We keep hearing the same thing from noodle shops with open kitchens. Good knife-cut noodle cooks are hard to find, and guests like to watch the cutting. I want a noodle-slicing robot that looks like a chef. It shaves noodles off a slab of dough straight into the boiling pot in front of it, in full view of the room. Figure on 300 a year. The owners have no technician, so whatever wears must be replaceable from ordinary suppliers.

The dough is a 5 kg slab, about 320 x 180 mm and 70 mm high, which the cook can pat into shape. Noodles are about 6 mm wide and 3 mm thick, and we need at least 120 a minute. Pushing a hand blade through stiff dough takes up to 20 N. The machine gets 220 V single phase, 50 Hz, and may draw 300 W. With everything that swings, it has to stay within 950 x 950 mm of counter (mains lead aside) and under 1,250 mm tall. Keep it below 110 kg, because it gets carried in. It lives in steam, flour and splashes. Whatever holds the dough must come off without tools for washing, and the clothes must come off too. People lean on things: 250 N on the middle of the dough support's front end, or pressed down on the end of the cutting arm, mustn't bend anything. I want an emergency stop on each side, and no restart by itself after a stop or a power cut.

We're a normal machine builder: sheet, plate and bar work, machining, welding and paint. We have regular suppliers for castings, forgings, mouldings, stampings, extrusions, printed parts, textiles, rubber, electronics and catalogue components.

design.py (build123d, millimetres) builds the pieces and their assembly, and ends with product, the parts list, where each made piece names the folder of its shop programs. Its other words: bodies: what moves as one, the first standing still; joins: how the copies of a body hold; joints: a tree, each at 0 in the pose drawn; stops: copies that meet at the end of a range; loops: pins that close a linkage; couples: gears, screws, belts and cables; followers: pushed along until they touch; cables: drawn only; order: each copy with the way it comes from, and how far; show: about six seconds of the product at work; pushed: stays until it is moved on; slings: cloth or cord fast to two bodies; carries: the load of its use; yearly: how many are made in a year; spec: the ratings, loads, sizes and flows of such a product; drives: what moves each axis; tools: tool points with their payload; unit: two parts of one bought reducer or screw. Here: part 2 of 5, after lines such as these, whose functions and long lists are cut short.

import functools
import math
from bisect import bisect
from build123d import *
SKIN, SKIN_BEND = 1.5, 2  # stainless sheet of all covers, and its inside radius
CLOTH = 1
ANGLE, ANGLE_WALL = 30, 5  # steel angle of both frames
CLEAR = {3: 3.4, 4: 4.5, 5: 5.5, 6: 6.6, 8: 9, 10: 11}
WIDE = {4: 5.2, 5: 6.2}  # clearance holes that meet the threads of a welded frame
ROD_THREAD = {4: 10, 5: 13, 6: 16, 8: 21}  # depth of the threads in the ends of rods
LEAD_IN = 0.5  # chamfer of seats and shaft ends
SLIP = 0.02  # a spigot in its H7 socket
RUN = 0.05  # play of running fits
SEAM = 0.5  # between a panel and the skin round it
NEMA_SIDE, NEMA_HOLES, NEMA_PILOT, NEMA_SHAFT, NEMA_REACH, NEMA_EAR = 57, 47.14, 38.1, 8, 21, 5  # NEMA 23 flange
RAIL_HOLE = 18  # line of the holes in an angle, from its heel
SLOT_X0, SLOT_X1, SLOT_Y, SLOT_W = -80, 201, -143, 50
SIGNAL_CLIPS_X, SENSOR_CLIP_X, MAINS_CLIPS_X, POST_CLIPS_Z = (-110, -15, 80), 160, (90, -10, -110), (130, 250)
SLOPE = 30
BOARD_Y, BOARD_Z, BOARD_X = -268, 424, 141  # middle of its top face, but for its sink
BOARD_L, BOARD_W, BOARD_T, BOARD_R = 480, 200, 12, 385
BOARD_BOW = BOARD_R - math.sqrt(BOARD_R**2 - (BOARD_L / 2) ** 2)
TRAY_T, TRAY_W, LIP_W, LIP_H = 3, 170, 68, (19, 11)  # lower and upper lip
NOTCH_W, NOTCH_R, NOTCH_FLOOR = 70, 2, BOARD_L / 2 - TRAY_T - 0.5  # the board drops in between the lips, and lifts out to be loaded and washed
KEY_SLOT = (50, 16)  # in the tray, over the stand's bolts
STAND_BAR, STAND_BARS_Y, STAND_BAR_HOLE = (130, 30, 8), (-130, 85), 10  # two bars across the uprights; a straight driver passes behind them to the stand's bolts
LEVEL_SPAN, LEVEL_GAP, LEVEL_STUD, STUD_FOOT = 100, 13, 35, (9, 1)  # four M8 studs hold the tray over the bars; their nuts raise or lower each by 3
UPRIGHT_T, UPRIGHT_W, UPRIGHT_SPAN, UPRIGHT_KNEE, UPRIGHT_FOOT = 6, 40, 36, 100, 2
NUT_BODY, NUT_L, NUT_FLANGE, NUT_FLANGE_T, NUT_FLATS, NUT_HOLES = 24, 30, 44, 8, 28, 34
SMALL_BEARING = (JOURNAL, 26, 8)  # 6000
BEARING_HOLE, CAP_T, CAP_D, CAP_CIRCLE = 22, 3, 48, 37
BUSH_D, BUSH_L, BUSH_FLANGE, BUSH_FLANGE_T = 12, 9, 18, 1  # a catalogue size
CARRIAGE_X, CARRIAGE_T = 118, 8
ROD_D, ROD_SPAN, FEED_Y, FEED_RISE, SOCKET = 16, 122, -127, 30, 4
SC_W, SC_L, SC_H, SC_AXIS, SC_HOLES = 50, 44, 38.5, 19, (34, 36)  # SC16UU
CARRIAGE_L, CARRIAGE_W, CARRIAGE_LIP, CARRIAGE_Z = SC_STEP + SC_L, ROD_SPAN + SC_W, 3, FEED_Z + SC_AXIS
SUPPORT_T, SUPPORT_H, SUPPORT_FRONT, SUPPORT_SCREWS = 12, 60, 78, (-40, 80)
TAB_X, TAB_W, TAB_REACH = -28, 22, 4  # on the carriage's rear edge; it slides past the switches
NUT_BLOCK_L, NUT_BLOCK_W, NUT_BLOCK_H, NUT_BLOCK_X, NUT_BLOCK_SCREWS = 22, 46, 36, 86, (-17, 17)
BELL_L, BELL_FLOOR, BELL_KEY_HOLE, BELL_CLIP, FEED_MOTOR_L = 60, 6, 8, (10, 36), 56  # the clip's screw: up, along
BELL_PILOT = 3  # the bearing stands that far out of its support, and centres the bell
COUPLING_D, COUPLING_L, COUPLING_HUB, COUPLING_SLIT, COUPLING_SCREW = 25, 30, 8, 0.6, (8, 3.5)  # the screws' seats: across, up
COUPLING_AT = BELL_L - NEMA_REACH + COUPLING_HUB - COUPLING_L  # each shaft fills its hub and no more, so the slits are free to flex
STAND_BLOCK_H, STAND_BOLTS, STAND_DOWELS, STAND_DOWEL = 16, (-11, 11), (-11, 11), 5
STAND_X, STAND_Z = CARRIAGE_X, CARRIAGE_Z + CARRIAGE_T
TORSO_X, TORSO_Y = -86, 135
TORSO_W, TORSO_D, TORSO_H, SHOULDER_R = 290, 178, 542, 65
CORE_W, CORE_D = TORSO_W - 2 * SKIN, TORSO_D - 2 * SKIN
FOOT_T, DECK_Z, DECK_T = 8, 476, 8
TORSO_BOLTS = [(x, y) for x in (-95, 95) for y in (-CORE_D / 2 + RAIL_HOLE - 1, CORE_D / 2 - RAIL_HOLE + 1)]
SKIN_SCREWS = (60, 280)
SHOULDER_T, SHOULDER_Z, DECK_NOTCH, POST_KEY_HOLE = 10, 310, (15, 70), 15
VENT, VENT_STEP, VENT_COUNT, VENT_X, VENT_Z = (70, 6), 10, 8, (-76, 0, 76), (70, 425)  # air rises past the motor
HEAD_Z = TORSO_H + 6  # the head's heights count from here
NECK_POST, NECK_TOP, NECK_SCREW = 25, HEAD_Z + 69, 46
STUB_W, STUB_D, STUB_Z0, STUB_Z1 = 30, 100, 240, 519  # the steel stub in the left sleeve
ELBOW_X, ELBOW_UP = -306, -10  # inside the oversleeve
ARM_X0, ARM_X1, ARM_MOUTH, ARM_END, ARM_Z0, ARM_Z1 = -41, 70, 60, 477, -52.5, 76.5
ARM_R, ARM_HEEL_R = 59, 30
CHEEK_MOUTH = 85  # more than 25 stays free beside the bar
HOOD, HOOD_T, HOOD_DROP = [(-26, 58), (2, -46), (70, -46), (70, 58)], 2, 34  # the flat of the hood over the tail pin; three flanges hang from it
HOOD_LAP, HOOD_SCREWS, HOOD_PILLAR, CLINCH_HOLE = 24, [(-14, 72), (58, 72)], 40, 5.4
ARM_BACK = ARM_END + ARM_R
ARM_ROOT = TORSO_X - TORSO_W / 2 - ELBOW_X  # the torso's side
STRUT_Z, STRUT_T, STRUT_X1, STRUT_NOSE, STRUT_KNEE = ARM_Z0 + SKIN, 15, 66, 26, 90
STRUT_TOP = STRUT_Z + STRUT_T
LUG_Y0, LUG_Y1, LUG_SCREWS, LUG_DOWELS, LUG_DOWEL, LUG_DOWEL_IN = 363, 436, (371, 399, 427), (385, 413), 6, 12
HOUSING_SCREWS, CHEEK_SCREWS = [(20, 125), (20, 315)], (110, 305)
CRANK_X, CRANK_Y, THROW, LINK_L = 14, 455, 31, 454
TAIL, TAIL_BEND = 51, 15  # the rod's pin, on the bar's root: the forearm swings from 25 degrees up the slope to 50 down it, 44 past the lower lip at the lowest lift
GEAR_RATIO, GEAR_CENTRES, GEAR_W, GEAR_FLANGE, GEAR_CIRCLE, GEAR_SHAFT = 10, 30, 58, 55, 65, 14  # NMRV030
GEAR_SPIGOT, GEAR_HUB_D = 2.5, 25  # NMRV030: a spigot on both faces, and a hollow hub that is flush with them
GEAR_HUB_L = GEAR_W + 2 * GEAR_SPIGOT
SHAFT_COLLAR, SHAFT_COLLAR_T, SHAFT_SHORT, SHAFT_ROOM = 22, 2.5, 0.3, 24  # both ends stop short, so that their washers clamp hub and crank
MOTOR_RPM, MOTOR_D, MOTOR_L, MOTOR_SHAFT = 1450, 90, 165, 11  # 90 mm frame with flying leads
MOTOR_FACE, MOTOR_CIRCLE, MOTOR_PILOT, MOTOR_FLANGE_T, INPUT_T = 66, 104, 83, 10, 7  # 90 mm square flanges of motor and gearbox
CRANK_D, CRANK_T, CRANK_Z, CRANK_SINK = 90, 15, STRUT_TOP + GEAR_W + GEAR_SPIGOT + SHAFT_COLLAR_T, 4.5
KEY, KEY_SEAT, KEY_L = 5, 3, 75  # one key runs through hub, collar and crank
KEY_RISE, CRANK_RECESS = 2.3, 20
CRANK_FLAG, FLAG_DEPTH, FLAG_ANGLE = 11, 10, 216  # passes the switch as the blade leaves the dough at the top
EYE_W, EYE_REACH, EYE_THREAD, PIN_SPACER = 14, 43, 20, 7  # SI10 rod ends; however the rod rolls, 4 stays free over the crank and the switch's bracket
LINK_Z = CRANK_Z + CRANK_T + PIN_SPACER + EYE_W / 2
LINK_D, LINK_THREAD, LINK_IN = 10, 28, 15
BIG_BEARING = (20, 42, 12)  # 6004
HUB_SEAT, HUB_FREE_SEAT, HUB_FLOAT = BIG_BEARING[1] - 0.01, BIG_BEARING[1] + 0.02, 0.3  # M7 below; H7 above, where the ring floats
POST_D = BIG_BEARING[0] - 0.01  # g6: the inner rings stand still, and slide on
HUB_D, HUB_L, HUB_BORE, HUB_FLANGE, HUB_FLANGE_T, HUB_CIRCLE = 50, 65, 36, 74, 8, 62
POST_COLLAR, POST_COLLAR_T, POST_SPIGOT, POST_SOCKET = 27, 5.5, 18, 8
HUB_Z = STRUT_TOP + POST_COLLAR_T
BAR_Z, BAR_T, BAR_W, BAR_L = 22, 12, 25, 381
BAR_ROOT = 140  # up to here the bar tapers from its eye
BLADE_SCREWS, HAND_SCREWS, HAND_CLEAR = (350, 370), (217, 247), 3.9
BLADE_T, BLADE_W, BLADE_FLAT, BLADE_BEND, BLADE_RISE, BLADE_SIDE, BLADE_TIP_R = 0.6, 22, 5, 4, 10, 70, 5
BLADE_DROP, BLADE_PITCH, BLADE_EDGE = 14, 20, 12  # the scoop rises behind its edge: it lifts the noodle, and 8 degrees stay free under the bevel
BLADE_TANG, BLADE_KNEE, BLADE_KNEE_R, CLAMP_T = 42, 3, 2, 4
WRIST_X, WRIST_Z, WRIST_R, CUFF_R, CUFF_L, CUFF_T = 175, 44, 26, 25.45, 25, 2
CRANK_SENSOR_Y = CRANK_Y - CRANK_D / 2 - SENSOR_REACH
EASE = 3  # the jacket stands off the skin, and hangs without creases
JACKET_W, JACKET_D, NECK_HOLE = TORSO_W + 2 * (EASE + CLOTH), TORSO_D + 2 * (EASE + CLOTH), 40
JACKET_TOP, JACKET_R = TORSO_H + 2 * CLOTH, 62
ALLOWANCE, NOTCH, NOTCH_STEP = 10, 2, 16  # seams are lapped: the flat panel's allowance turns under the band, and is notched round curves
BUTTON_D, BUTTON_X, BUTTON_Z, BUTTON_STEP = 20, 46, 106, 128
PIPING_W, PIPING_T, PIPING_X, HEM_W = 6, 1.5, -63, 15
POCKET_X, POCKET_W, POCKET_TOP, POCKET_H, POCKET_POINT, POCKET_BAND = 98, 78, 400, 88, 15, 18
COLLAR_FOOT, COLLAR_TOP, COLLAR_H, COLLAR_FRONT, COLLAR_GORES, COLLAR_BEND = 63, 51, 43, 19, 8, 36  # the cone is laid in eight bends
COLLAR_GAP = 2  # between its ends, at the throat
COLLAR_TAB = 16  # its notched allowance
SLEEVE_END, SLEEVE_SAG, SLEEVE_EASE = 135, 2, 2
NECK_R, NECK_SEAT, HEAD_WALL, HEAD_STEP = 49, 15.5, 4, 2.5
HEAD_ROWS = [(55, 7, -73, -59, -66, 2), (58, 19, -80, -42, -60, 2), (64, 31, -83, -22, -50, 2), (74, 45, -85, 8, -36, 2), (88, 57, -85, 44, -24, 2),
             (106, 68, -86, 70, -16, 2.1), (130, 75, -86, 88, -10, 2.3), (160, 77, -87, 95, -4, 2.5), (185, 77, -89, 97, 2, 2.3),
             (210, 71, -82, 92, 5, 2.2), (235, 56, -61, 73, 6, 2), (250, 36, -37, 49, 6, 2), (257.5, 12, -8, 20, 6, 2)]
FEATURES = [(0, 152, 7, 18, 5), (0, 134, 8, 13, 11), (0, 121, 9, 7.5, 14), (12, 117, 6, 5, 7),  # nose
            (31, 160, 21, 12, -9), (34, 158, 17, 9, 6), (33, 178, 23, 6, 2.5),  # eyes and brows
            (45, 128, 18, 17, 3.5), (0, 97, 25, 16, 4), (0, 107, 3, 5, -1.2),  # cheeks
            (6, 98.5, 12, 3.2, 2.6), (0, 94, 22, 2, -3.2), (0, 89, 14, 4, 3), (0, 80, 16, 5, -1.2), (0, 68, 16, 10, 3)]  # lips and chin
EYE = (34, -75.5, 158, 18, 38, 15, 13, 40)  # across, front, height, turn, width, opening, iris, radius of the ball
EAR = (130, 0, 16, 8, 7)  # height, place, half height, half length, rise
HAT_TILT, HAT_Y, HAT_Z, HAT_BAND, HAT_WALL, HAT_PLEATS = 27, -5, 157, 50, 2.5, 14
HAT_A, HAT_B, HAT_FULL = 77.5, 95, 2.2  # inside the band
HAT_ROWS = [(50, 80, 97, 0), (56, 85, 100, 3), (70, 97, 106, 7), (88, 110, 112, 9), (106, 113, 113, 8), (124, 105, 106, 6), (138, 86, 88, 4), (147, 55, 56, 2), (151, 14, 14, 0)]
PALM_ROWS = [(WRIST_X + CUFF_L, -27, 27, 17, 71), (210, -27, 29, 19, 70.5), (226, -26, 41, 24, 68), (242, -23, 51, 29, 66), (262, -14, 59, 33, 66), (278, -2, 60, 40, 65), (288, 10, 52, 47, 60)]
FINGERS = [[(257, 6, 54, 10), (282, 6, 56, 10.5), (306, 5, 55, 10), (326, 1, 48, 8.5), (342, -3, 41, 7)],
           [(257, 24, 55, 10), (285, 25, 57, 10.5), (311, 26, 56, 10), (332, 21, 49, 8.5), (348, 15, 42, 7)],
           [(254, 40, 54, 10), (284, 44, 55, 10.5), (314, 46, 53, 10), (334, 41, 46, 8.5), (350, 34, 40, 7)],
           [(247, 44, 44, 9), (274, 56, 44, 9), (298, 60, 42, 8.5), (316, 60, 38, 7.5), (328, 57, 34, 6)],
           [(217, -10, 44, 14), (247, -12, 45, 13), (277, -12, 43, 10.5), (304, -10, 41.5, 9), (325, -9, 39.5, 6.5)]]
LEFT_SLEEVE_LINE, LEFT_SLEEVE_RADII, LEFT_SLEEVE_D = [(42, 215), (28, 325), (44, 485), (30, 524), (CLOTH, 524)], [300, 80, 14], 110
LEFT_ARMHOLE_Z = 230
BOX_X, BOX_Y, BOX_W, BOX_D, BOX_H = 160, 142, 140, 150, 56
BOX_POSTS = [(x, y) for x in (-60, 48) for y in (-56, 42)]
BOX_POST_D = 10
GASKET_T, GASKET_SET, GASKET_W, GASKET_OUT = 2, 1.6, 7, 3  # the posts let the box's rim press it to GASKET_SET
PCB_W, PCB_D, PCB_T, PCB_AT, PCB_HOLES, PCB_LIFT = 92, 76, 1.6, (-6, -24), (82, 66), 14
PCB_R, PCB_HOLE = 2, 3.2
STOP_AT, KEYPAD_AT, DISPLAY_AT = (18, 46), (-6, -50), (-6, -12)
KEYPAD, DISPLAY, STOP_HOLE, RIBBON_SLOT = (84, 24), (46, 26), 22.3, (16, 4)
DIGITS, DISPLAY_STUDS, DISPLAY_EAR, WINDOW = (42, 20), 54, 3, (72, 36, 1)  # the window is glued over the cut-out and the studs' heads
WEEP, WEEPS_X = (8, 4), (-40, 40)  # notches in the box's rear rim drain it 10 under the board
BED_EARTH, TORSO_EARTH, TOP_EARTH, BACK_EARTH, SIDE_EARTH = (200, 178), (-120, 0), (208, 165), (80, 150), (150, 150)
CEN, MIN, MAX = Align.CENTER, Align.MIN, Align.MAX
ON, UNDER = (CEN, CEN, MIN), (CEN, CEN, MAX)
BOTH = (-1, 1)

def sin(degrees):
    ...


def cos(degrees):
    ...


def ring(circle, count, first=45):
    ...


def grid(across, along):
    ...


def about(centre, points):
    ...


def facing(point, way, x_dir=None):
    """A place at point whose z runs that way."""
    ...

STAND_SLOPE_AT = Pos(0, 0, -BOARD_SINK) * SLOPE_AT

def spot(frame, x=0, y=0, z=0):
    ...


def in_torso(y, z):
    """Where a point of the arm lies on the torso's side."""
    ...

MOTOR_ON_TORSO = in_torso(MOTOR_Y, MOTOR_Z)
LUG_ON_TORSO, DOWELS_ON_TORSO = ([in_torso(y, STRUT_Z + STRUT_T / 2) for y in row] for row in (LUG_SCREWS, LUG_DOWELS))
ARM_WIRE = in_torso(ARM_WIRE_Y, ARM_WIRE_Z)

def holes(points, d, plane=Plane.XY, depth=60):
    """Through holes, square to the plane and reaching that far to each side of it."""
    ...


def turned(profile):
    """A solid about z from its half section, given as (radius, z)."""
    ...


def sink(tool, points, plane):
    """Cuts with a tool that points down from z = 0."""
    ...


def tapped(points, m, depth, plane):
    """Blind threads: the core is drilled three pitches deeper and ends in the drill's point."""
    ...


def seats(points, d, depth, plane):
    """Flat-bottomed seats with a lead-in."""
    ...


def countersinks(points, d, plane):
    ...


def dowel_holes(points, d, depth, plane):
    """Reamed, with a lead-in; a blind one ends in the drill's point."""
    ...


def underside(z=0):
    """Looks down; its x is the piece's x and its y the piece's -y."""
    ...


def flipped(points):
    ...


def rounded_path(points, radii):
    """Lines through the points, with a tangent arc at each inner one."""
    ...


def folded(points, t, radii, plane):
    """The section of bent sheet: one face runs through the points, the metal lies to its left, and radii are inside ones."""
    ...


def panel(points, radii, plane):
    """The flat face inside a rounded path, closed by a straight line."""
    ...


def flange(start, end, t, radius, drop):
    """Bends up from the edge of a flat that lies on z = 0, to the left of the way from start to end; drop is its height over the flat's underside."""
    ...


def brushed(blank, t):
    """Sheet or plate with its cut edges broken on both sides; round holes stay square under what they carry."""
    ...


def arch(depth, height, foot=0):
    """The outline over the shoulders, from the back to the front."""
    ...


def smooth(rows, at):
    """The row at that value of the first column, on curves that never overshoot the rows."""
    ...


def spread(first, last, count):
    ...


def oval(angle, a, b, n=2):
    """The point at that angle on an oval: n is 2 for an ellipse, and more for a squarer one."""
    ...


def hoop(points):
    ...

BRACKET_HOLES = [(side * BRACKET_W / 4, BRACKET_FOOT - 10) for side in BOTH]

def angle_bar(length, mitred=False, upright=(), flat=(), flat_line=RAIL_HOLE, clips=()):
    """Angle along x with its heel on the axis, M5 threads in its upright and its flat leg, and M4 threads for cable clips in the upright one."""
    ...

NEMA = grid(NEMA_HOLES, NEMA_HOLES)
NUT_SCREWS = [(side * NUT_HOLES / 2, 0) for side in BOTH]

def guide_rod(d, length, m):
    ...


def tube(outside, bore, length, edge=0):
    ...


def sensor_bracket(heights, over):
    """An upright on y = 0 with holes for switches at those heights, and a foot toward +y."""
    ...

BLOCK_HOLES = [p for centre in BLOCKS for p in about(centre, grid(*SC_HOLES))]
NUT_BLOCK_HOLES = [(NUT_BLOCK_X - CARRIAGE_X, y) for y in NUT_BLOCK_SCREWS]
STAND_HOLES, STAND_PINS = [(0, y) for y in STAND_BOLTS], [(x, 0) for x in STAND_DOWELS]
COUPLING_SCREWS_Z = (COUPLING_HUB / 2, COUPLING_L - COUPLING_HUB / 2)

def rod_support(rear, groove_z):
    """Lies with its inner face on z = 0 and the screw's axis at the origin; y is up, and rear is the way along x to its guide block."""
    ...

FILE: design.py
def make_end_support():
    with BuildPart() as part:
        add(rod_support(1, 0))
        seats([(0, 0)], BUSH_D, SUPPORT_T, underside())
    return part.part


def make_motor_bell():
    """Sits on the bearing's outer ring and pilots the motor, so that both shafts are in line; it houses the coupling."""
    with BuildPart() as part:
        with BuildSketch():
            RectangleRounded(NEMA_SIDE, NEMA_SIDE, 4)
        extrude(amount=BELL_L)
        seats([(0, 0)], NEMA_PILOT + RUN, BELL_L - BELL_FLOOR, Plane.XY.offset(BELL_L))
        holes([(0, 0)], BEARING_HOLE)
        seats([(0, 0)], SMALL_BEARING[1], BELL_PILOT, underside())
        holes(NEMA, CLEAR[4])
        tapped([(0, 0)], 4, 6, Plane(origin=(-NEMA_SIDE / 2, *BELL_CLIP), z_dir=(-1, 0, 0)))
        holes([(COUPLING_SCREW[0], COUPLING_AT + z) for z in COUPLING_SCREWS_Z], BELL_KEY_HOLE, Plane.XZ.offset(-NEMA_SIDE / 2), NEMA_SIDE / 2)  # over the coupling's screws
    return part.part


def make_carriage():
    """The blocks float in their holes, and are tightened when they run on the rods."""
    with BuildPart() as part:
        with BuildSketch() as outline:
            Rectangle(CARRIAGE_L + 2 * CARRIAGE_LIP, CARRIAGE_W)
            fillet(outline.vertices(), 2)
            with Locations((TAB_X, CARRIAGE_W / 2)):
                Rectangle(TAB_W, TAB_REACH, align=(CEN, MIN))
        extrude(amount=CARRIAGE_T)
        holes(BLOCK_HOLES + NUT_BLOCK_HOLES, CLEAR[5])
        stand = (STAND_X - CARRIAGE_X, SLOT_Y - FEED_Y)
        holes(about(stand, STAND_HOLES), 8)
        dowel_holes(about(stand, STAND_PINS), STAND_DOWEL, CARRIAGE_T, Plane.XY.offset(CARRIAGE_T))
    return part.part


def make_nut_block():
    """Lies with the screw's axis along z; y is up."""
    with BuildPart() as part:
        with Locations((0, SC_AXIS)):
            Box(NUT_BLOCK_W, NUT_BLOCK_H, NUT_BLOCK_L, align=(CEN, MAX, MIN))
        seats([(0, 0)], NUT_BODY + RUN, NUT_BLOCK_L, Plane.XY.offset(NUT_BLOCK_L))
        holes(NUT_SCREWS, CLEAR[5])
        tapped([(x, NUT_BLOCK_L / 2) for x in NUT_BLOCK_SCREWS], 5, 11, Plane.ZX.rotated((0, -90, 0)).offset(SC_AXIS))
    return part.part


def make_stand_block():
    """Welded between the uprights' feet; two dowels place it, and its bolts take the board's overhang in tension."""
    with BuildPart() as part:
        Box(UPRIGHT_SPAN, UPRIGHT_W, STAND_BLOCK_H, align=ON)
        holes(STAND_HOLES, CLEAR[8])
        dowel_holes(STAND_PINS, STAND_DOWEL + SLIP, STAND_BLOCK_H, underside())
    return part.part


# ---------------------------------------------------------------- board and its stand
STUDS = [(STAND_X - BOARD_X + side * LEVEL_SPAN / 2, y) for y in STAND_BARS_Y for side in BOTH]
TRAY_UNDER = -BOARD_T - TRAY_T
STAND_BAR_Z = TRAY_UNDER - LEVEL_GAP - STAND_BAR[2]


def crescent(width):
    """Two like arcs about the board's middle line, hollow toward the elbow."""
    with BuildSketch() as sketch:
        with BuildLine():
            arcs = [ThreePointArc((x - BOARD_BOW, -BOARD_L / 2), (x, 0), (x - BOARD_BOW, BOARD_L / 2)) for x in (-width / 2, width / 2)]
            for end in (0, 1):
                Line(arcs[0] @ end, arcs[1] @ end)
        make_face()
    return sketch.sketch


def make_upright():
    """Stands with x across the slot; the two bars lie on its top edge."""
    def under_bars(up, drop=0):
        _, y, z = spot(STAND_SLOPE_AT, 0, up, STAND_BAR_Z - drop)
        return y - SLOT_Y, z - STAND_Z

    reach, half = STAND_BARS_Y[0] - STAND_BAR[1] / 2 - 8, UPRIGHT_W / 2
    nose = under_bars(reach)
    with BuildPart() as part:
        with BuildSketch() as outline:
            Polygon((-half, UPRIGHT_FOOT), (half, UPRIGHT_FOOT), (half, nose[1] + (half - nose[0]) * sin(SLOPE) / cos(SLOPE)), nose, under_bars(reach, 15),
                    (-half - 50, UPRIGHT_KNEE + 66), (-half, UPRIGHT_KNEE + 30), align=None)
            fillet(outline.vertices().filter_by_position(Axis.Y, UPRIGHT_KNEE + 29, UPRIGHT_KNEE + 31).filter_by_position(Axis.X, -half - 1, 0), 30)
        extrude(amount=UPRIGHT_T)
    return part.part


def make_stand_bar():
    """Each of its holes takes a stud of the tray between two nuts, which set the board parallel to the blade's sweep"""
    with BuildPart() as part:
        with BuildSketch():
            RectangleRounded(*STAND_BAR[:2], 5)
        extrude(amount=STAND_BAR[2])
        holes([(side * LEVEL_SPAN / 2, 0) for side in BOTH], STAND_BAR_HOLE)
    return part.part


def board_tray_blank():
    """Lies under the board with its top on z = 0, and turns up in a lip at each end."""
    with BuildPart() as part:
        reach = BOARD_L / 2
        with BuildSketch():
            add(crescent(TRAY_W))
            Rectangle(BOARD_L, BOARD_L - 40, mode=Mode.INTERSECT)
            with Locations((STAND_X - BOARD_X, (SLOT_Y - BOARD_Y - (BOARD_T + TRAY_T / 2) * sin(SLOPE)) / cos(SLOPE))):
                SlotOverall(*KEY_SLOT, rotation=90, mode=Mode.SUBTRACT)
        extrude(amount=-TRAY_T)
        for side, high in zip(BOTH, LIP_H):
            lip = [(side * (reach - 40), -TRAY_T), (side * reach, -TRAY_T), (side * reach, high)][::side]
            extrude(folded(lip, TRAY_T, [TRAY_T], Plane.YZ.offset(-BOARD_BOW)), LIP_W / 2, both=True)
    return part.part


def make_board_tray():
    return brushed(board_tray_blank(), TRAY_T)


def board_outline():
    with BuildSketch() as outline:
        add(crescent(BOARD_W))
        fillet(outline.vertices(), 2)
    return outline.sketch


def make_dough_board():
    """The tray's lips sit in the notches of its ends; a rebate under each clears the bend"""
    with BuildPart() as part:
        extrude(board_outline(), BOARD_T, dir=(0, 0, 1))
        for y, depth in ((NOTCH_FLOOR + TRAY_T, BOARD_T), (NOTCH_FLOOR, TRAY_T)):
            with BuildSketch():
                with Locations(*[(-BOARD_BOW, side * y) for side in BOTH]):
                    RectangleRounded(NOTCH_W, 2 * TRAY_T, NOTCH_R)
            extrude(amount=depth, mode=Mode.SUBTRACT)
    return part.part


# ---------------------------------------------------------------- torso
POST_L, SHOULDER_POST_L = DECK_Z - FOOT_T, SHOULDER_Z - FOOT_T
SKIN_HOLES = [(side * (CORE_W / 2 - RAIL_HOLE), z) for side in BOTH for z in SKIN_SCREWS]
FLANK_HOLES = [(side * (CORE_D / 2 - RAIL_HOLE), z) for side in BOTH for z in SKIN_SCREWS]


def make_torso_foot():
    with BuildPart() as part:
        with BuildSketch():
            RectangleRounded(CORE_W, CORE_D, 1)
            RectangleRounded(CORE_W - 2 * ANGLE - 20, CORE_D - 2 * ANGLE - 20, 10, mode=Mode.SUBTRACT)
        extrude(amount=FOOT_T)
        holes(TORSO_BOLTS, WIDE[5])
        holes([TORSO_EARTH], 5)
    return part.part


def frame_post(length, clips=()):
    """Angle along x; both legs take the skins' screws."""
    with BuildPart() as part:
        add(angle_bar(length, clips=[z - FOOT_T - length / 2 for z in clips]))
        along = [(z - FOOT_T - length / 2, RAIL_HOLE) for z in SKIN_SCREWS]
        holes(along, 4)
        holes(along, 4, Plane.XZ)
    return part.part


def make_torso_post():
    """At the front corner, one of its two large holes lets the driver through to the arm's first bolt."""
    with BuildPart() as part:
        add(frame_post(POST_L))
        y, z = LUG_ON_TORSO[0]
        for leg in (Plane.XY, Plane.XZ):
            holes([(z - FOOT_T - POST_L / 2, y + CORE_D / 2)], POST_KEY_HOLE, leg)
    return part.part


def make_shoulder_post():
    return frame_post(SHOULDER_POST_L, POST_CLIPS_Z)


def flank_outline(foot=0):
    return panel(arch(CORE_D - 2 * SEAM, TORSO_H - SKIN - SEAM, foot), [SHOULDER_R - SKIN - SEAM] * 2, Plane.XY)


def make_shoulder_plate():
    """The torso's side behind the arm; the strut is dowelled to it, and the motor's flange passes its window"""
    with BuildPart() as part:
        extrude(flank_outline(SHOULDER_Z), SHOULDER_T, dir=(0, 0, 1))
        with BuildSketch():
            with Locations(MOTOR_ON_TORSO):
                RectangleRounded(MOTOR_D + 4, MOTOR_D + 4, 6, rotation=SLOPE)
        extrude(amount=SHOULDER_T, mode=Mode.SUBTRACT)
        holes(LUG_ON_TORSO, CLEAR[8])
        dowel_holes(flipped(DOWELS_ON_TORSO), LUG_DOWEL + SLIP, SHOULDER_T, underside())
        holes([ARM_WIRE], 8)
    return part.part


def make_torso_deck():
    """Butts on the shoulder plate, with a notch over the motor's flange."""
    with BuildPart() as part:
        with BuildSketch():
            with Locations((SHOULDER_T - TORSO_W / 2, 0)):
                Rectangle(TORSO_W - SHOULDER_T - SKIN, CORE_D - 2, align=(MIN, CEN))
            with Locations((SHOULDER_T - TORSO_W / 2, MOTOR_ON_TORSO[0] + MOTOR_CIRCLE / 2 * sin(45 - SLOPE))):
                RectangleRounded(2 * DECK_NOTCH[0], DECK_NOTCH[1], 5, mode=Mode.SUBTRACT)
        extrude(amount=DECK_T)
        holes([(0, 0)], NECK_POST + 0.3)
    return part.part


def make_neck_post():
    with BuildPart() as part:
        Cylinder(NECK_POST / 2, NECK_TOP - DECK_Z, align=ON)
        tapped([(0, HEAD_Z + NECK_SCREW - DECK_Z)], 5, 11, Plane(origin=(0, NECK_POST / 2, 0), x_dir=(-1, 0, 0), z_dir=(0, 1, 0)))
    return part.part


def torso_skin_blank():
    """Chest, shoulders and back, rolled from one sheet."""
    with BuildPart() as part:
        extrude(folded(arch(TORSO_D, TORSO_H), SKIN, [SHOULDER_R - SKIN] * 2, Plane.YZ), TORSO_W / 2, both=True)
        holes([(0, 0)], NECK_POST + 1, Plane.XY.offset(TORSO_H))
        holes(SKIN_HOLES, WIDE[4], Plane.XZ, TORSO_D)
        with BuildSketch(Plane.XZ.offset(-TORSO_D / 2)):  # in the back
            with Locations(*[(x, z) for x in VENT_X for z in VENT_Z]), GridLocations(0, VENT_STEP, 1, VENT_COUNT):
                SlotOverall(*VENT)
        extrude(amount=SKIN, mode=Mode.SUBTRACT)
    return part.part


def make_torso_skin():
    return brushed(torso_skin_blank(), SKIN)


def make_left_flank():
    with BuildPart() as part:
        extrude(flank_outline(), SKIN, dir=(0, 0, 1))
        holes(FLANK_HOLES, WIDE[4])
    return part.part


def make_right_flank():
    """Ends under the shoulder plate."""
    with BuildPart() as part:
        Box(CORE_D - 2 * SEAM, SHOULDER_Z - SEAM, SKIN, align=(CEN, MIN, MIN))
        holes(FLANK_HOLES, WIDE[4])
    return part.part


def stub_outline(inset, seam=0.0):
    half, z0, z1 = STUB_D / 2 - inset, STUB_Z0 + inset, STUB_Z1 - inset
    return [(seam, z0), (half, z0), (half, z1), (-half, z1), (-half, z0), (-seam, z0)]


def make_stub_rim():
    with BuildPart() as part:
        extrude(folded(stub_outline(0, 0.25), SKIN, [STUB_D / 2 - 8 - SKIN] * 4, Plane.XY), STUB_W - SKIN, dir=(0, 0, 1))
    return part.part


def make_stub_cheek():
    with BuildPart() as part:
        with BuildSketch():
            with Locations((0, STUB_Z0)):
                RectangleRounded(STUB_D, STUB_Z1 - STUB_Z0, STUB_D / 2 - 8, align=(CEN, MIN))
        extrude(amount=SKIN)
    return part.part


# ---------------------------------------------------------------- right arm and swing drive
GEAR_HOLES = about((CRANK_X, CRANK_Y), ring(GEAR_CIRCLE, 4))
CRANK_BRACKET_HOLES = [(CRANK_X + x, CRANK_SENSOR_Y - y) for x, y in BRACKET_HOLES]
CRANK_SENSOR_Z = CRANK_Z + CRANK_T / 2
HUB_HOLES = ring(HUB_CIRCLE, 4)


def arm_outline(grow=0.0, mouth=ARM_MOUTH, sag=0.0):
    """The upper arm from the side: along its underside, round the shoulder and back along its top."""
    return [(mouth, ARM_Z0 - grow - sag), (ARM_BACK + grow, ARM_Z0 - grow - sag), (ARM_BACK + grow, ARM_Z1 + grow), (mouth, ARM_Z1 + grow)]


def make_arm_strut():
    """Carries the gearbox at the shoulder and the post at the elbow, so that the rod's force stays in it"""
    with BuildPart() as part:
        pad, end = GEAR_CIRCLE / 2 + 4, CRANK_Y + GEAR_CIRCLE / 2 + 4
        with BuildSketch() as outline:
            Polygon((-STRUT_NOSE, 0), (STRUT_NOSE * cos(22), -STRUT_NOSE * sin(22)), (STRUT_X1, STRUT_KNEE), (STRUT_X1, LUG_Y0 - 9), (ARM_ROOT, LUG_Y0), (ARM_ROOT, LUG_Y1),
                    (CRANK_X + pad, LUG_Y1), (CRANK_X + pad, end), (CRANK_X - pad, end), align=None)
            fillet(outline.vertices().filter_by_position(Axis.Y, LUG_Y1 - 1, end + 1).filter_by_position(Axis.X, CRANK_X - pad - 1, STRUT_X1), 8)
            Circle(STRUT_NOSE)
        extrude(amount=STRUT_T)
        top = Plane.XY.offset(STRUT_T)
        holes([(0, 0)], CLEAR[8])
        seats([(0, 0)], POST_SPIGOT, POST_SOCKET + 0.5, top)
        seats([(CRANK_X, CRANK_Y)], GEAR_FLANGE + RUN, GEAR_SPIGOT + 0.5, top)  # NMRV030 spigot
        holes([(CRANK_X, CRANK_Y)], SHAFT_ROOM)
        holes(GEAR_HOLES, CLEAR[6])
        countersinks(flipped(GEAR_HOLES), 13.5, underside())
        holes(HOUSING_SCREWS + CRANK_BRACKET_HOLES, 5)
        tapped([(y, STRUT_T / 2) for y in LUG_SCREWS], 8, 22, Plane.YZ.offset(ARM_ROOT))
        dowel_holes([(y, STRUT_T / 2) for y in LUG_DOWELS], LUG_DOWEL, LUG_DOWEL_IN + 1, Plane.YZ.offset(ARM_ROOT))
        tapped([(y, STRUT_T / 2) for y in CHEEK_SCREWS], 4, 9, Plane.YZ.offset(STRUT_X1))
    return part.part


def make_arm_skin():
    with BuildPart() as part:
        extrude(folded(arm_outline(), SKIN, [ARM_HEEL_R - SKIN, ARM_R - SKIN], Plane.YZ.offset(ARM_X0 + SKIN)), ARM_X1 - ARM_X0 - SKIN, dir=(1, 0, 0))
        holes(HOOD_SCREWS, CLINCH_HOLE, Plane.XY.offset(ARM_Z1), 5)
        holes(HOUSING_SCREWS, CLEAR[5], Plane.XY.offset(ARM_Z0), 5)
    return part.part


def make_elbow_hood():
    """Guards the tail pin from above and from three sides; it is screwed to the elbow post's pillar and to the arm's skin, with its underside on z = 0"""
    (x0, mouth), x1 = HOOD[0], HOOD[-1][0]
    with BuildPart() as part:
        with BuildSketch():
            Polygon(*HOOD, (x1, mouth + HOOD_LAP), (x0, mouth + HOOD_LAP), align=None)
        extrude(amount=HOOD_T)
        with Locations(underside(HOOD_T).location):
            for start, end in zip(flipped(HOOD[1:]), flipped(HOOD)):
                add(flange(start, end, HOOD_T, HOOD_T, HOOD_DROP))
        holes([(0, 0)], CLEAR[8], depth=HOOD_T)
        holes(HOOD_SCREWS, WIDE[4], depth=HOOD_T)
    return part.part


def make_outer_cheek():
    with BuildPart() as part:
        extrude(panel(arm_outline(), [ARM_HEEL_R, ARM_R], Plane.XY), SKIN, dir=(0, 0, 1))
    return part.part


def inner_side(mouth, z0, z1, gap):
    """The arm's inner side, which ends upright that far in front of the chest."""
    chest = TORSO_Y - TORSO_D / 2 - gap - BOARD_Y
    return [(mouth, z0), *(((chest + z * sin(SLOPE)) / cos(SLOPE) - ELBOW_UP, z) for z in (z0, z1)), (mouth, z1)]


def make_inner_cheek():
    with BuildPart() as part:
        with BuildSketch():
            Polygon(*inner_side(CHEEK_MOUTH, STRUT_Z + SEAM, ARM_Z1 - SKIN - SEAM, 6), align=None)
        extrude(amount=SKIN)
        holes([(y, STRUT_Z + STRUT_T / 2) for y in CHEEK_SCREWS], CLEAR[4])
    return part.part


SHAFT_ENDS = (SHAFT_SHORT - GEAR_HUB_L, SHAFT_COLLAR_T + CRANK_T - CRANK_SINK - SHAFT_SHORT)


def make_crank_shaft():
    """Slides into the gearbox's hollow hub (NMRV030: 14 H7, key 5) down to its collar, whose underside is z = 0; the crank sits on the collar"""
    low, high = SHAFT_ENDS
    with BuildPart() as part:
        with Locations((0, 0, low)):
            Cylinder((GEAR_SHAFT - SLIP) / 2, high - low, align=ON)
        chamfer(part.edges().filter_by(GeomType.CIRCLE), LEAD_IN)
        Cylinder(SHAFT_COLLAR / 2, SHAFT_COLLAR_T, align=ON)
        with Locations((GEAR_SHAFT / 2 - KEY_SEAT, 0, low)):
            Box(SHAFT_COLLAR, KEY, high - low, align=(MIN, CEN, MIN), mode=Mode.SUBTRACT)  # DIN 6885 keyway
        for end in (Plane.XY.offset(high), underside(low)):
            tapped([(0, 0)], 5, ROD_THREAD[5], end)
    return part.part


def make_crank():
    """The eccentric wheel; the hole in its rim trips the stroke switch"""
    with BuildPart() as part:
        Cylinder(CRANK_D / 2, CRANK_T, align=ON)
        chamfer(part.edges().filter_by(GeomType.CIRCLE), LEAD_IN)
        seats([(0, 0)], GEAR_SHAFT, CRANK_T, underside())
        seats([(0, 0)], CRANK_RECESS, CRANK_SINK, Plane.XY.offset(CRANK_T))
        Box(GEAR_SHAFT / 2 + KEY_RISE, KEY, CRANK_T, align=(MIN, CEN, MIN), mode=Mode.SUBTRACT)  # DIN 6885 keyway
        holes([(THROW, 0)], 10)
        flag = CRANK_FLAG / 2
        rim = Plane(origin=(0, 0, CRANK_T / 2), z_dir=(cos(FLAG_ANGLE), sin(FLAG_ANGLE), 0)).offset(CRANK_D / 2)
        sink(turned([(0, 1), (flag, 1), (flag, -FLAG_DEPTH), (0, -FLAG_DEPTH - flag * cos(59) / sin(59))]), [(0, 0)], rim)
    return part.part


def make_crank_sensor_bracket():
    return sensor_bracket([CRANK_SENSOR_Z - STRUT_TOP], CRANK_T / 2)


def make_crank_spacer():
    return tube(15, 10.2, PIN_SPACER, 0.3)


def make_tail_spacer():
    return tube(15, 10.2, LINK_Z - EYE_W / 2 - BAR_Z - BAR_T, 0.3)


def make_connecting_rod():
    """M10 at both ends"""
    with BuildPart() as part:
        Cylinder(LINK_D / 2, LINK_L - 2 * (EYE_REACH - LINK_IN), align=ON)
    return part.part


def make_elbow_post():
    """Its collar stands on z = 0"""
    with BuildPart() as part:
        top = POST_COLLAR_T + HUB_L - 0.5
        Cylinder((POST_SPIGOT - SLIP) / 2, POST_SOCKET, align=UNDER)
        Cylinder(POST_COLLAR / 2, POST_COLLAR_T, align=ON)
        Cylinder(POST_D / 2, top, align=ON)
        rims = part.edges().filter_by(GeomType.CIRCLE).sort_by(Axis.Z)
        chamfer([rims[0], rims[-1]], LEAD_IN)
        for end in (Plane.XY.offset(top), underside(-POST_SOCKET)):
            tapped([(0, 0)], 8, ROD_THREAD[8], end)
    return part.part


def make_elbow_hub():
    """Turns on two 6004 bearings; the knife bar lies on its flange"""
    with BuildPart() as part:
        Cylinder(HUB_D / 2, HUB_L, align=ON)
        chamfer(part.edges().filter_by(GeomType.CIRCLE), LEAD_IN)
        with Locations((0, 0, BAR_Z - HUB_Z)):
            Cylinder(HUB_FLANGE / 2, HUB_FLANGE_T, align=UNDER)
        holes([(0, 0)], HUB_BORE, depth=HUB_L)
        seats([(0, 0)], HUB_SEAT, BIG_BEARING[2], underside())
        seats([(0, 0)], HUB_FREE_SEAT, BIG_BEARING[2] + HUB_FLOAT, Plane.XY.offset(HUB_L))
        holes(HUB_HOLES, 5)
    return part.part


def make_hub_spacer():
    return tube(26, BIG_BEARING[0] + 0.25, HUB_L - 2 * BIG_BEARING[2], 0.3)

def knife_bar_blank():
    """Forearm and eye in one plate; the rod's pin stands on its tapered root."""
    eye = HUB_FLANGE / 2 + 1
    lean = math.degrees(math.asin(eye / math.hypot(BAR_ROOT, BAR_W / 2)) - math.atan2(BAR_W / 2, BAR_ROOT))
    with BuildPart() as part:
        tail = (TAIL * cos(TAIL_BEND), TAIL * sin(TAIL_BEND))
        with BuildSketch():
            with BuildLine():
                side = [(eye * sin(lean), eye * cos(lean)), (BAR_ROOT, BAR_W / 2), (BAR_L, BAR_W / 2)]
                Polyline(*side, *flipped(side[::-1]))
                ThreePointArc(side[0], (-eye, 0), flipped(side)[0])
            make_face()
        extrude(amount=BAR_T)
        holes([(0, 0)], HUB_D + 0.3)
        holes(HUB_HOLES + [(x, 0) for x in BLADE_SCREWS], CLEAR[5])
        holes([tail], 10)
        holes([(x, 0) for x in HAND_SCREWS], HAND_CLEAR)
    return part.part


def make_knife_bar():
    return brushed(knife_bar_blank(), BAR_T)


# The knee between the flat tang and the scoop is bent askew, which pitches the scoop.
KNEE_SKEW = math.degrees(math.atan(sin(BLADE_PITCH) * cos(BLADE_SIDE) / sin(BLADE_SIDE)))
KNEE_ANGLE = math.degrees(math.acos(cos(BLADE_PITCH) * cos(BLADE_SIDE)))
KNEE_AT = Pos(BLADE_KNEE, 0, -BLADE_T) * Rot(0, 0, -KNEE_SKEW)
KNEE_LEG = BLADE_KNEE_R * math.tan(math.radians(KNEE_ANGLE / 2)) + BLADE_T
KNEE_END = KNEE_AT * Rot(0, KNEE_ANGLE, 0) * Pos(KNEE_LEG, KNEE_LEG * cos(KNEE_ANGLE) * sin(KNEE_SKEW) / cos(KNEE_SKEW), 0)
SCOOP_AT, SCOOP_W = Pos(KNEE_END.position) * Rot(BLADE_PITCH, 0, 0), BLADE_W * cos(BLADE_PITCH)
SCOOP_D = (BLADE_DROP + KNEE_END.position.Z - SCOOP_W / 2 * sin(BLADE_PITCH)) / cos(BLADE_PITCH)
BELLY_LEG = (BLADE_BEND + BLADE_T) * math.tan(math.radians(BLADE_SIDE / 2))
BELLY_X = SCOOP_D * cos(BLADE_SIDE) / sin(BLADE_SIDE) + BELLY_LEG
# The edge is ground in five facets round the scoop: the tilt, the centre of the bend, and half the length of each.
BLADE_FACETS = [(k * BLADE_SIDE / 2, (BELLY_X + BLADE_FLAT * (1 + (k > 0) - (k < 0)) / 2, 0, BLADE_BEND + BLADE_T - SCOOP_D), 4 if k else 4 + BLADE_FLAT / 2) for k in range(-2, 3)]


def blade_blank():
    """A scoop whose tang lies under the bar's tip, which is at the origin; it cuts toward -y."""
    run, heel = cos(BLADE_SIDE) / sin(BLADE_SIDE), BELLY_X + BLADE_FLAT + BELLY_LEG
    with BuildPart() as scoop:
        line = [(-BLADE_DROP * run, BLADE_DROP), (BELLY_X - BELLY_LEG, -SCOOP_D), (heel, -SCOOP_D), (heel + BLADE_RISE * run, BLADE_RISE - SCOOP_D)]
        extrude(folded(line, BLADE_T, [BLADE_BEND] * 2, Plane(SCOOP_AT * Plane.XZ.location)), SCOOP_W / 2, both=True)
        fillet([edge for edge in scoop.edges() if edge.length < 2 * BLADE_T and edge.center().X > SCOOP_AT.position.X + heel + BLADE_RISE * run - BLADE_T], BLADE_TIP_R)
        split(bisect_by=Plane(KNEE_END * Plane.YZ.location))
    with BuildPart() as part:
        line = [(-BLADE_TANG - BLADE_W, 0), (0, 0), (KNEE_LEG * cos(KNEE_ANGLE), -KNEE_LEG * sin(KNEE_ANGLE))]
        extrude(folded(line, BLADE_T, [BLADE_KNEE_R], Plane(KNEE_AT * Plane.XZ.location)), BLADE_W, both=True)
        with Locations((-BLADE_TANG, 0)):
            Box(2 * BLADE_TANG, BLADE_W, BLADE_W, align=(MIN, CEN, CEN), mode=Mode.INTERSECT)
        add(scoop.part)
        holes([(x - BAR_L, 0) for x in BLADE_SCREWS], CLEAR[5])
    return part.part


def make_blade():
    """Its leading edge is bevelled from outside, over the belly and up both flanks."""
    with BuildPart() as part:
        add(blade_blank())
        y, z, land = -SCOOP_W / 2, -BLADE_BEND, BLADE_T / sin(BLADE_EDGE) + 1
        for tilt, centre, half in BLADE_FACETS:
            with BuildSketch(Plane(SCOOP_AT * Pos(centre) * Rot(0, -tilt, 0) * Plane.YZ.location)):
                Polygon((y - cos(BLADE_EDGE), z + sin(BLADE_EDGE)), (y - cos(BLADE_EDGE), z - land * sin(BLADE_EDGE)), (y + land * cos(BLADE_EDGE), z - land * sin(BLADE_EDGE)), align=None)
            extrude(amount=half, both=True, mode=Mode.SUBTRACT)
    return part.part


def make_blade_clamp():
    with BuildPart() as part:
        with BuildSketch():
            RectangleRounded(BLADE_TANG, BLADE_W, 2, align=(MAX, CEN))
        extrude(amount=CLAMP_T)
        screws = [(x - BAR_L, 0) for x in BLADE_SCREWS]
        holes(screws, CLEAR[5])
        countersinks(screws, 11.2, underside())
    return part.part


# ---------------------------------------------------------------- control box
DISPLAY_HOLES = [(side * DISPLAY_STUDS / 2, 0) for side in BOTH]


def make_control_box():
    """Its corners are welded shut and dressed; the seams are drawn open"""
    with BuildPart() as part:
        clear = SKIN + SKIN_BEND + 1
        extrude(folded(arch(BOX_D, BOX_H), SKIN, [SKIN_BEND] * 2, Plane.YZ), BOX_W / 2 - clear, both=True)
        extrude(folded(arch(BOX_W, BOX_H), SKIN, [SKIN_BEND] * 2, Plane.XZ), BOX_D / 2 - clear, both=True)
        with Locations(*[(0, side * (BOX_D - SKIN) / 2) for side in BOTH]):
            Box(BOX_W - 1, SKIN, BOX_H - clear - 1, align=ON)
        with Locations(*[(side * (BOX_W - SKIN) / 2, 0) for side in BOTH]):
            Box(SKIN, BOX_D - 2 * SKIN - 1, BOX_H - clear - 1, align=ON)
        top = Plane.XY.offset(BOX_H)
        holes(BOX_POSTS, CLEAR[4], top, SKIN)
        holes([STOP_AT], STOP_HOLE, top, SKIN)  # IEC 60947 22 mm button
        holes(about(DISPLAY_AT, DISPLAY_HOLES), 3, top, SKIN)
        with Locations(*[(x, BOX_D / 2) for x in WEEPS_X]):
            Box(WEEP[0], 2 * SKIN, WEEP[1], align=ON, mode=Mode.SUBTRACT)
        with BuildSketch(top):
            with Locations(DISPLAY_AT):
                Rectangle(DIGITS[0] + 1, DIGITS[1] + 1)
            with Locations(KEYPAD_AT):
                SlotOverall(*RIBBON_SLOT)
        extrude(amount=-SKIN, mode=Mode.SUBTRACT)
    return part.part


def make_display_window():
    with BuildPart() as part:
        with BuildSketch():
            RectangleRounded(*WINDOW[:2], 3)
        extrude(amount=WINDOW[2])
    return part.part


def make_box_post():
    return guide_rod(BOX_POST_D, BOX_H - SKIN + GASKET_SET, 4)


def make_box_gasket():
    with BuildPart() as part:
        with BuildSketch():
            RectangleRounded(BOX_W + 2 * GASKET_OUT, BOX_D + 2 * GASKET_OUT, GASKET_OUT)
            RectangleRounded(BOX_W + 2 * (GASKET_OUT - GASKET_W), BOX_D + 2 * (GASKET_OUT - GASKET_W), 2, mode=Mode.SUBTRACT)
        extrude(amount=GASKET_T)
    return part.part


def make_controller_board():
    with BuildPart() as part:
        with BuildSketch():
            RectangleRounded(PCB_W, PCB_D, PCB_R)
        extrude(amount=PCB_T)
        holes(grid(*PCB_HOLES), PCB_HOLE)
    return part.part


# ---------------------------------------------------------------- jacket, cut and sewn to fit the box
BUTTONS = [(side * BUTTON_X, BUTTON_Z + k * BUTTON_STEP) for k in range(4) for side in BOTH]


# An edge of a panel: the side to which its allowance turns, and how far the flat stops short of the cloth that it is sewn to.
RAW, TURNED_UP, TURNED_DOWN, TURNED_OUT = (0, 0), (1, 2 * CLOTH), (-1, 2 * CLOTH), (-1, CLOTH)


def chords(points, radii):
    """A rounded path in short straight steps, which all stay on it or to its left."""
    path, steps = rounded_path(points, radii), [Vector(points[0])]
    for arc in path[1::2]:
        count, centre = math.ceil(arc.length / NOTCH_STEP), arc.arc_center
        if (arc % 0).cross(arc % 1).Z > 0:
            steps += [arc @ (k / count) for k in range(count + 1)]
        else:
            steps += [centre + (arc @ ((k + 0.5) / count) - centre) / math.cos(arc.length / arc.radius / count / 2) for k in range(count)]
    return [(p.X, p.Y) for p in (*steps, Vector(points[-1]))]


def seam(points, kind, then=RAW):
    """The corners of a run of like edges, each with the kind of the edge that leaves it."""
    return [*((p, kind) for p in points[:-1]), (points[-1], then)]


def allowances(corners):
    """The flat, which lies to the left of the way round the corners, and the allowances on its edges."""
    points, kinds = [Vector(p) for p, _ in corners], [kind for _, kind in corners]
    ways = [(b - a).normalized() for a, b in zip(points, points[1:] + points[:1])]
    flat, trims, flaps = [], [], []
    for k, p in enumerate(points):
        come, go = ways[k - 1], ways[k]
        flat.append(p + (go * kinds[k - 1][1] - come * kinds[k][1]) / come.cross(go).Z)
        trims.append(NOTCH / 2 + (ALLOWANCE + 2 * CLOTH) * max(0, -come.cross(go).Z) / (1 + come.dot(go)))  # round a hollow they crowd each other when they lie flat
    for k, way in enumerate(ways):
        side, (start, end) = kinds[k - 1][0], (flat[k - 1] + ways[k - 1] * trims[k - 1], flat[k] - ways[k - 1] * trims[k])
        if side:
            flap = flange(start, end, CLOTH, CLOTH, ALLOWANCE + 2 * CLOTH)
            flaps.append(flap if side > 0 else flap.mirror(Plane.XY.offset(CLOTH / 2)))
    return Face(Wire.make_polygon(flat)), flaps


def cloth_panel(corners, opening=None):
    with BuildPart() as part:
        for outline, mode in ((corners, Mode.ADD), (opening, Mode.SUBTRACT))[:1 + bool(opening)]:
            flat, flaps = allowances(outline)
            extrude(flat, CLOTH, dir=(0, 0, 1), mode=mode)
            add(flaps)
    return part.part


@functools.cache
def dressed_torso():
    """All that lies inside the jacket's outer face."""
    with BuildPart() as part:
        extrude(panel(arch(JACKET_D, JACKET_TOP), [JACKET_R] * 2, Plane.YZ), JACKET_W / 2, both=True)
    return part.part


def make_jacket_body():
    """Front and back in one, stitched flat onto the allowances of the sides, so that it is cut at its finished width; the neck stands on it."""
    with BuildPart() as part:
        extrude(folded(arch(JACKET_D, JACKET_TOP), CLOTH, [JACKET_R - CLOTH] * 2, Plane.YZ), JACKET_W / 2, both=True)
        holes([(0, 0)], NECK_HOLE, Plane.XY.offset(TORSO_H))
        with BuildSketch(Plane.XZ.offset(-JACKET_D / 2)):  # over the vents in the back
            with Locations(*[(0, z) for z in VENT_Z]):
                RectangleRounded(VENT_X[-1] - VENT_X[0] + VENT[0] + VENT_STEP, (VENT_COUNT + 1) * VENT_STEP, VENT_STEP)
        extrude(amount=CLOTH, mode=Mode.SUBTRACT)
    return part.part


def make_hem():
    with BuildPart() as part:
        Box(JACKET_W, HEM_W, CLOTH, align=(CEN, MIN, MIN))
    return part.part


def jacket_seam():
    """Up the back, over the shoulder and down the front, inside the jacket's body."""
    return seam(chords(arch(JACKET_D - 2 * CLOTH, JACKET_TOP - CLOTH), [JACKET_R - CLOTH] * 2), TURNED_UP)


def sleeve_seam():
    """Inside the sleeve's wrap."""
    return chords(arm_outline(SLEEVE_EASE, SLEEVE_END, SLEEVE_SAG), [ARM_HEEL_R + SLEEVE_EASE, ARM_R + SLEEVE_EASE])


def make_jacket_right_side():
    """The armhole opens to the front; its allowance turns out into the sleeve."""
    _, low, high, _ = inner_side(SLEEVE_END, ARM_Z0 - SLEEVE_EASE - SLEEVE_SAG, ARM_Z1 + SLEEVE_EASE, EASE)
    armhole, outline = [in_torso(*p) for p in (high, *sleeve_seam()[-2:0:-1], low)], jacket_seam()
    return cloth_panel([*outline[:-1], *seam(armhole, TURNED_OUT, TURNED_UP), outline[-1]])


def make_jacket_left_side():
    """The stub passes its window, whose allowance turns out into the sleeve."""
    window = arch(LEFT_SLEEVE_D - 2 * CLOTH, LEFT_SLEEVE_LINE[-1][1] - CLOTH, LEFT_ARMHOLE_Z)
    return cloth_panel(jacket_seam(), seam(window[::-1], TURNED_OUT))


def make_pocket():
    with BuildPart() as part:
        with BuildSketch():
            half = POCKET_W / 2
            Polygon((-half, 0), (-half, -POCKET_H), (0, -POCKET_H - POCKET_POINT), (half, -POCKET_H), (half, 0), align=None)
        extrude(amount=CLOTH)
    return part.part


def make_pocket_band():
    with BuildPart() as part:
        Box(POCKET_W, POCKET_BAND, CLOTH, align=(CEN, MAX, MIN))
    return part.part


def make_piping():
    """Edges the jacket's front: up from the hem, across, and up again to the collar's opening."""
    with BuildPart() as band:
        line = [(PIPING_X, HEM_W), (PIPING_X, TORSO_H - 30), (PIPING_W / 2, TORSO_H - 24), (PIPING_W / 2, TORSO_H - 9)]
        extrude(folded(line, PIPING_W, [12, 6], Plane.XZ), JACKET_D, dir=(0, -1, 0))
    front = [face for face in dressed_torso().faces() if face.normal_at().Y < -0.1]
    with BuildPart() as part:
        add(Solid.thicken(Shell([patch for face in front for patch in (face & band.part).faces()]), PIPING_T))
    return part.part


COLLAR_LEAN = (COLLAR_FOOT - COLLAR_TOP) / COLLAR_H


def collar_seam(angle):
    """Where the collar's flat at that angle meets the jacket: a plane across the seam with x up the flat's outer face, the allowance's end in it, and the length of the fold."""
    out = Vector(cos(angle), sin(angle), 0)
    wall, rise = (out + Vector(0, 0, COLLAR_LEAN)).normalized(), (Vector(0, 0, 1) - out * COLLAR_LEAN).normalized()
    foot, jacket = min(dressed_torso().find_intersection_points(Axis(out * COLLAR_FOOT + Vector(0, 0, TORSO_H) + wall * CLOTH + rise * COLLAR_H, -rise)), key=lambda hit: -hit[0].Z)
    along = jacket.cross(wall).normalized()
    across = Plane(origin=foot, x_dir=wall.cross(along), z_dir=along)
    lap = across.to_local_coords(foot + jacket.cross(along) * (ALLOWANCE + 2 * CLOTH))
    return across, (lap.X, lap.Y), 2 * CLOTH * math.tan(math.radians(wall.get_angle(-jacket)) / 2)


def make_collar():
    """A stand collar that narrows upward, dips at the throat and sits on the shoulders; its allowance turns in round the neck."""
    reach, lean = 30, COLLAR_LEAN
    with BuildPart() as form:
        with BuildSketch(Plane.XY.offset(TORSO_H - reach)):
            RegularPolygon(COLLAR_FOOT + lean * reach, COLLAR_GORES, major_radius=False, rotation=180 / COLLAR_GORES)
        extrude(amount=reach + COLLAR_H)
        draft(form.faces().filter_by(Plane.XY, reverse=True), Plane.XY.offset(TORSO_H - reach), math.degrees(math.atan(lean)))
        fillet([edge for edge in form.edges() if abs(edge.tangent_at(0).Z) > 0.5], COLLAR_BEND)
    with BuildPart() as trim:
        add(dressed_torso())
        with BuildSketch(Plane.XZ):
            Polygon((0, TORSO_H + COLLAR_FRONT), *[(side * COLLAR_TOP, TORSO_H + COLLAR_H + 2) for side in (1, -1)], align=None)
            with Locations((0, TORSO_H)):
                Rectangle(COLLAR_GAP, 2 * reach)
        extrude(amount=JACKET_D)
    sides = [face for face in form.faces() if abs(face.normal_at().Z) < 0.9]
    with BuildPart() as part:
        add(Solid.thicken(Shell([patch for face in sides for patch in (face - trim.part).faces()]), CLOTH))
        for k in range(-1, COLLAR_GORES - 2):  # all but the throat
            across, lap, bend = collar_seam(360 * k / COLLAR_GORES)
            with BuildSketch(across):
                Rectangle(2 * bend, 2 * bend)
            extrude(amount=(COLLAR_TAB + NOTCH) / 2, both=True, mode=Mode.SUBTRACT)
            extrude(folded([(bend + CLOTH, 0), (0, 0), lap], CLOTH, [CLOTH], across), COLLAR_TAB / 2, both=True)
    return part.part


def make_sleeve_wrap():
    with BuildPart() as part:
        outline, radii = arm_outline(SLEEVE_EASE + CLOTH, SLEEVE_END, SLEEVE_SAG), [ARM_HEEL_R + SLEEVE_EASE, ARM_R + SLEEVE_EASE]
        extrude(folded(outline, CLOTH, radii, Plane.YZ.offset(ARM_X1)), ARM_X1 - ARM_X0 + 2 * CLOTH, dir=(-1, 0, 0))
    return part.part


def make_sleeve_outside():
    return cloth_panel(seam(sleeve_seam(), TURNED_UP))


def make_sleeve_inside():
    """Two allowances turn into the wrap, and the third lies on the jacket's front."""
    outline = inner_side(SLEEVE_END, ARM_Z0 - SLEEVE_EASE - SLEEVE_SAG, ARM_Z1 + SLEEVE_EASE, EASE + CLOTH)
    return cloth_panel(list(zip(outline, (TURNED_DOWN, TURNED_UP, TURNED_DOWN, RAW))))


def make_left_sleeve():
    """The band that runs over the stub and down its outside, between two flat sides."""
    with BuildPart() as part:
        extrude(folded(LEFT_SLEEVE_LINE, CLOTH, LEFT_SLEEVE_RADII, Plane.XZ), LEFT_SLEEVE_D / 2, both=True)
    return part.part


def make_left_sleeve_side():
    """The rear one; its allowance lies inside the band."""
    line = chords(LEFT_SLEEVE_LINE, [r + CLOTH * (k > 0) for k, r in enumerate(LEFT_SLEEVE_RADII)])
    return cloth_panel([*seam(line, (1, 3 * CLOTH)), ((CLOTH, line[0][1]), RAW)])


def make_left_sleeve_front():
    with BuildPart() as part:
        add(make_left_sleeve_side())
        mirror(about=Plane.XY, mode=Mode.REPLACE)
    return part.part


# ---------------------------------------------------------------- bought figure: head, hat, hand and oversleeve
def bump(u, v):
    return math.exp(-u * u - v * v)


def head_section(z, wall=0):
    _, half, front, back, widest, full = smooth(HEAD_ROWS, z)
    points = []
    for angle in [*spread(-178, -122, 9), *spread(-117, -63, 23), *spread(-58, -2, 9), *spread(5, 175, 13)] if not wall else range(-170, 190, 20):
        x, y = oval(angle, half - wall, (widest - front if angle < 0 else back - widest) - wall, full if angle < 0 else 2)
        y += widest
        if not wall:
            if angle < 0:
                y -= sum(rise * bump((x - side * at) / wide, (z - high) / tall) for at, high, wide, tall, rise in FEATURES for side in (BOTH if at else (1,)))
            x += math.copysign(EAR[4] * bump((y - EAR[1]) / EAR[3], ((z - EAR[0]) / EAR[2]) ** 2), x)
        points.append((x, y, z))
    return hoop(points)


def eye_opening():
    """The room between the lids, in front of the ball; it looks toward -y."""
    _, _, _, _, wide, high, iris, ball = EYE
    with BuildPart() as part:
        with BuildSketch(Plane.XZ):
            with BuildLine():
                ThreePointArc((-wide / 2, -1), (0, high / 2), (wide / 2, -1))
                ThreePointArc((wide / 2, -1), (0, -high / 2), (-wide / 2, -1))
            make_face()
        extrude(amount=15, both=True)
        with Locations((0, ball, 0)):
            Sphere(ball, rotation=(0, 0, 90), mode=Mode.SUBTRACT)
        Cylinder(iris / 2, 3, rotation=(90, 0, 0))
    return part.part


def make_head():
    """A hollow mannequin head with a socket for the neck post, drilled at the nape for the screw that holds it."""
    chin, crown, socket, foot = HEAD_ROWS[0][0], HEAD_ROWS[-1][0], NECK_TOP - HEAD_Z, JACKET_TOP - HEAD_Z
    with BuildPart() as part:
        loft([head_section(z) for z in spread(chin, crown, round((crown - chin) / HEAD_STEP) + 1)])
        add(turned([(0, foot), (NECK_R + 1, foot), (NECK_R, 25), (NECK_R, 125), (0, 125)]))
        with Locations(*[Pos(side * EYE[0], *EYE[1:3]) * Rot(0, 0, side * EYE[3]) for side in BOTH]):
            add(eye_opening(), mode=Mode.SUBTRACT)
        loft([head_section(z, 3 * HEAD_WALL) for z in spread(112, crown - 17, 10)], mode=Mode.SUBTRACT)
        boss = NECK_POST / 2 + HEAD_WALL
        add(turned([(boss, foot + HEAD_WALL), (NECK_R - HEAD_WALL, foot + HEAD_WALL), (NECK_R - HEAD_WALL, 120), (0, 120), (0, socket + 2 * HEAD_WALL), (boss, socket + 2 * HEAD_WALL)]), mode=Mode.SUBTRACT)
        seats([(0, 0)], NECK_POST + 0.2, socket + HEAD_WALL - foot, underside(foot))
        holes([(0, NECK_SCREW)], WIDE[5], Plane.XZ.offset(-NECK_R), NECK_R)
        holes([(0, NECK_SCREW)], 11, Plane.XZ.offset(-NECK_R), NECK_R - NECK_SEAT)
    return part.part


def hat_section(z, wall):
    _, a, b, pleat = smooth(HAT_ROWS, z)
    share, points = (z - HAT_BAND) / (HAT_ROWS[-1][0] - HAT_BAND), []
    for k in range(6 * HAT_PLEATS):
        fold = pleat * (1 - k % 6 / 6) ** 2
        points.append((*oval(60 * k / HAT_PLEATS, a - wall - fold, b - wall - fold, HAT_FULL + (2 - HAT_FULL) * share), z - wall * share**3))
    return hoop(points)


def hat_band(grow):
    return hoop([oval(angle, HAT_A + grow, HAT_B + grow, HAT_FULL) for angle in range(0, 360, 10)])


def make_hat():
    """A plain band under a pleated crown."""
    heights = [HAT_BAND + (HAT_ROWS[-1][0] - HAT_BAND) * sin(share) for share in spread(0, 90, 14)]
    with BuildPart() as part:
        loft([hat_section(z, 0) for z in heights])
        extrude(hat_band(HAT_WALL), HAT_BAND, dir=(0, 0, 1))
        loft([hat_section(z, HAT_WALL) for z in heights], mode=Mode.SUBTRACT)
        extrude(hat_band(0), HAT_BAND, dir=(0, 0, 1), mode=Mode.SUBTRACT)
    return part.part


def make_hat_piping():
    with BuildPart() as part:
        extrude(hat_band(HAT_WALL + 2), 6, dir=(0, 0, -1))
        extrude(hat_band(HAT_WALL), 6, dir=(0, 0, -1), mode=Mode.SUBTRACT)
    return part.part


def finger_sections(knuckles):
    """Rounds across the bar's direction, closing in a fingertip."""
    root, tip, nail = knuckles[0][0], knuckles[-1][0], knuckles[-1][3]
    rows = [smooth(knuckles, x) for x in spread(root, tip - 2 * nail, 10)]
    for share in (15, 35, 55, 72, 84):
        x, y, z, radius = smooth(knuckles, tip - nail + nail * sin(share))
        rows.append((x, y, z, radius * cos(share)))
    return [Face(Wire.make_circle(radius, Plane((x, y, z), (0, 1, 0), (1, 0, 0)))) for x, y, z, radius in rows]


def make_hand():
    """A soft mannequin hand, opened underneath for the bar; the cuff sits behind the heel of its palm."""
    with BuildPart() as part:
        with Locations(facing((WRIST_X, 0, WRIST_Z), (1, 0, 0), (0, 0, -1))):
            Cylinder(WRIST_R, CUFF_L, align=ON)
        rows = [smooth(PALM_ROWS, x) for x in spread(PALM_ROWS[0][0], PALM_ROWS[-1][0], 12)]
        loft([hoop([(x, (y0 + y1) / 2 + (y1 - y0) / 2 * cos(a), (z0 + z1) / 2 + (z1 - z0) / 2 * sin(a)) for a in range(-90, 270, 15)]) for x, y0, y1, z0, z1 in rows])
        for knuckles in FINGERS:
            loft(finger_sections(knuckles))
        with Locations((0, 0, BAR_Z + BAR_T)):
            Box(BAR_L, BAR_W + 0.2, 30, align=(MIN, CEN, MAX), mode=Mode.SUBTRACT)
        holes([(x, 0) for x in HAND_SCREWS], 2.6, Plane.XY.offset(BAR_Z + BAR_T), 12)
    return part.part


def make_cuff():
    """Rib knit, tighter than the wrist."""
    with BuildPart() as part:
        add(tube(2 * (CUFF_R + CUFF_T), 2 * CUFF_R, CUFF_L))
    return part.part
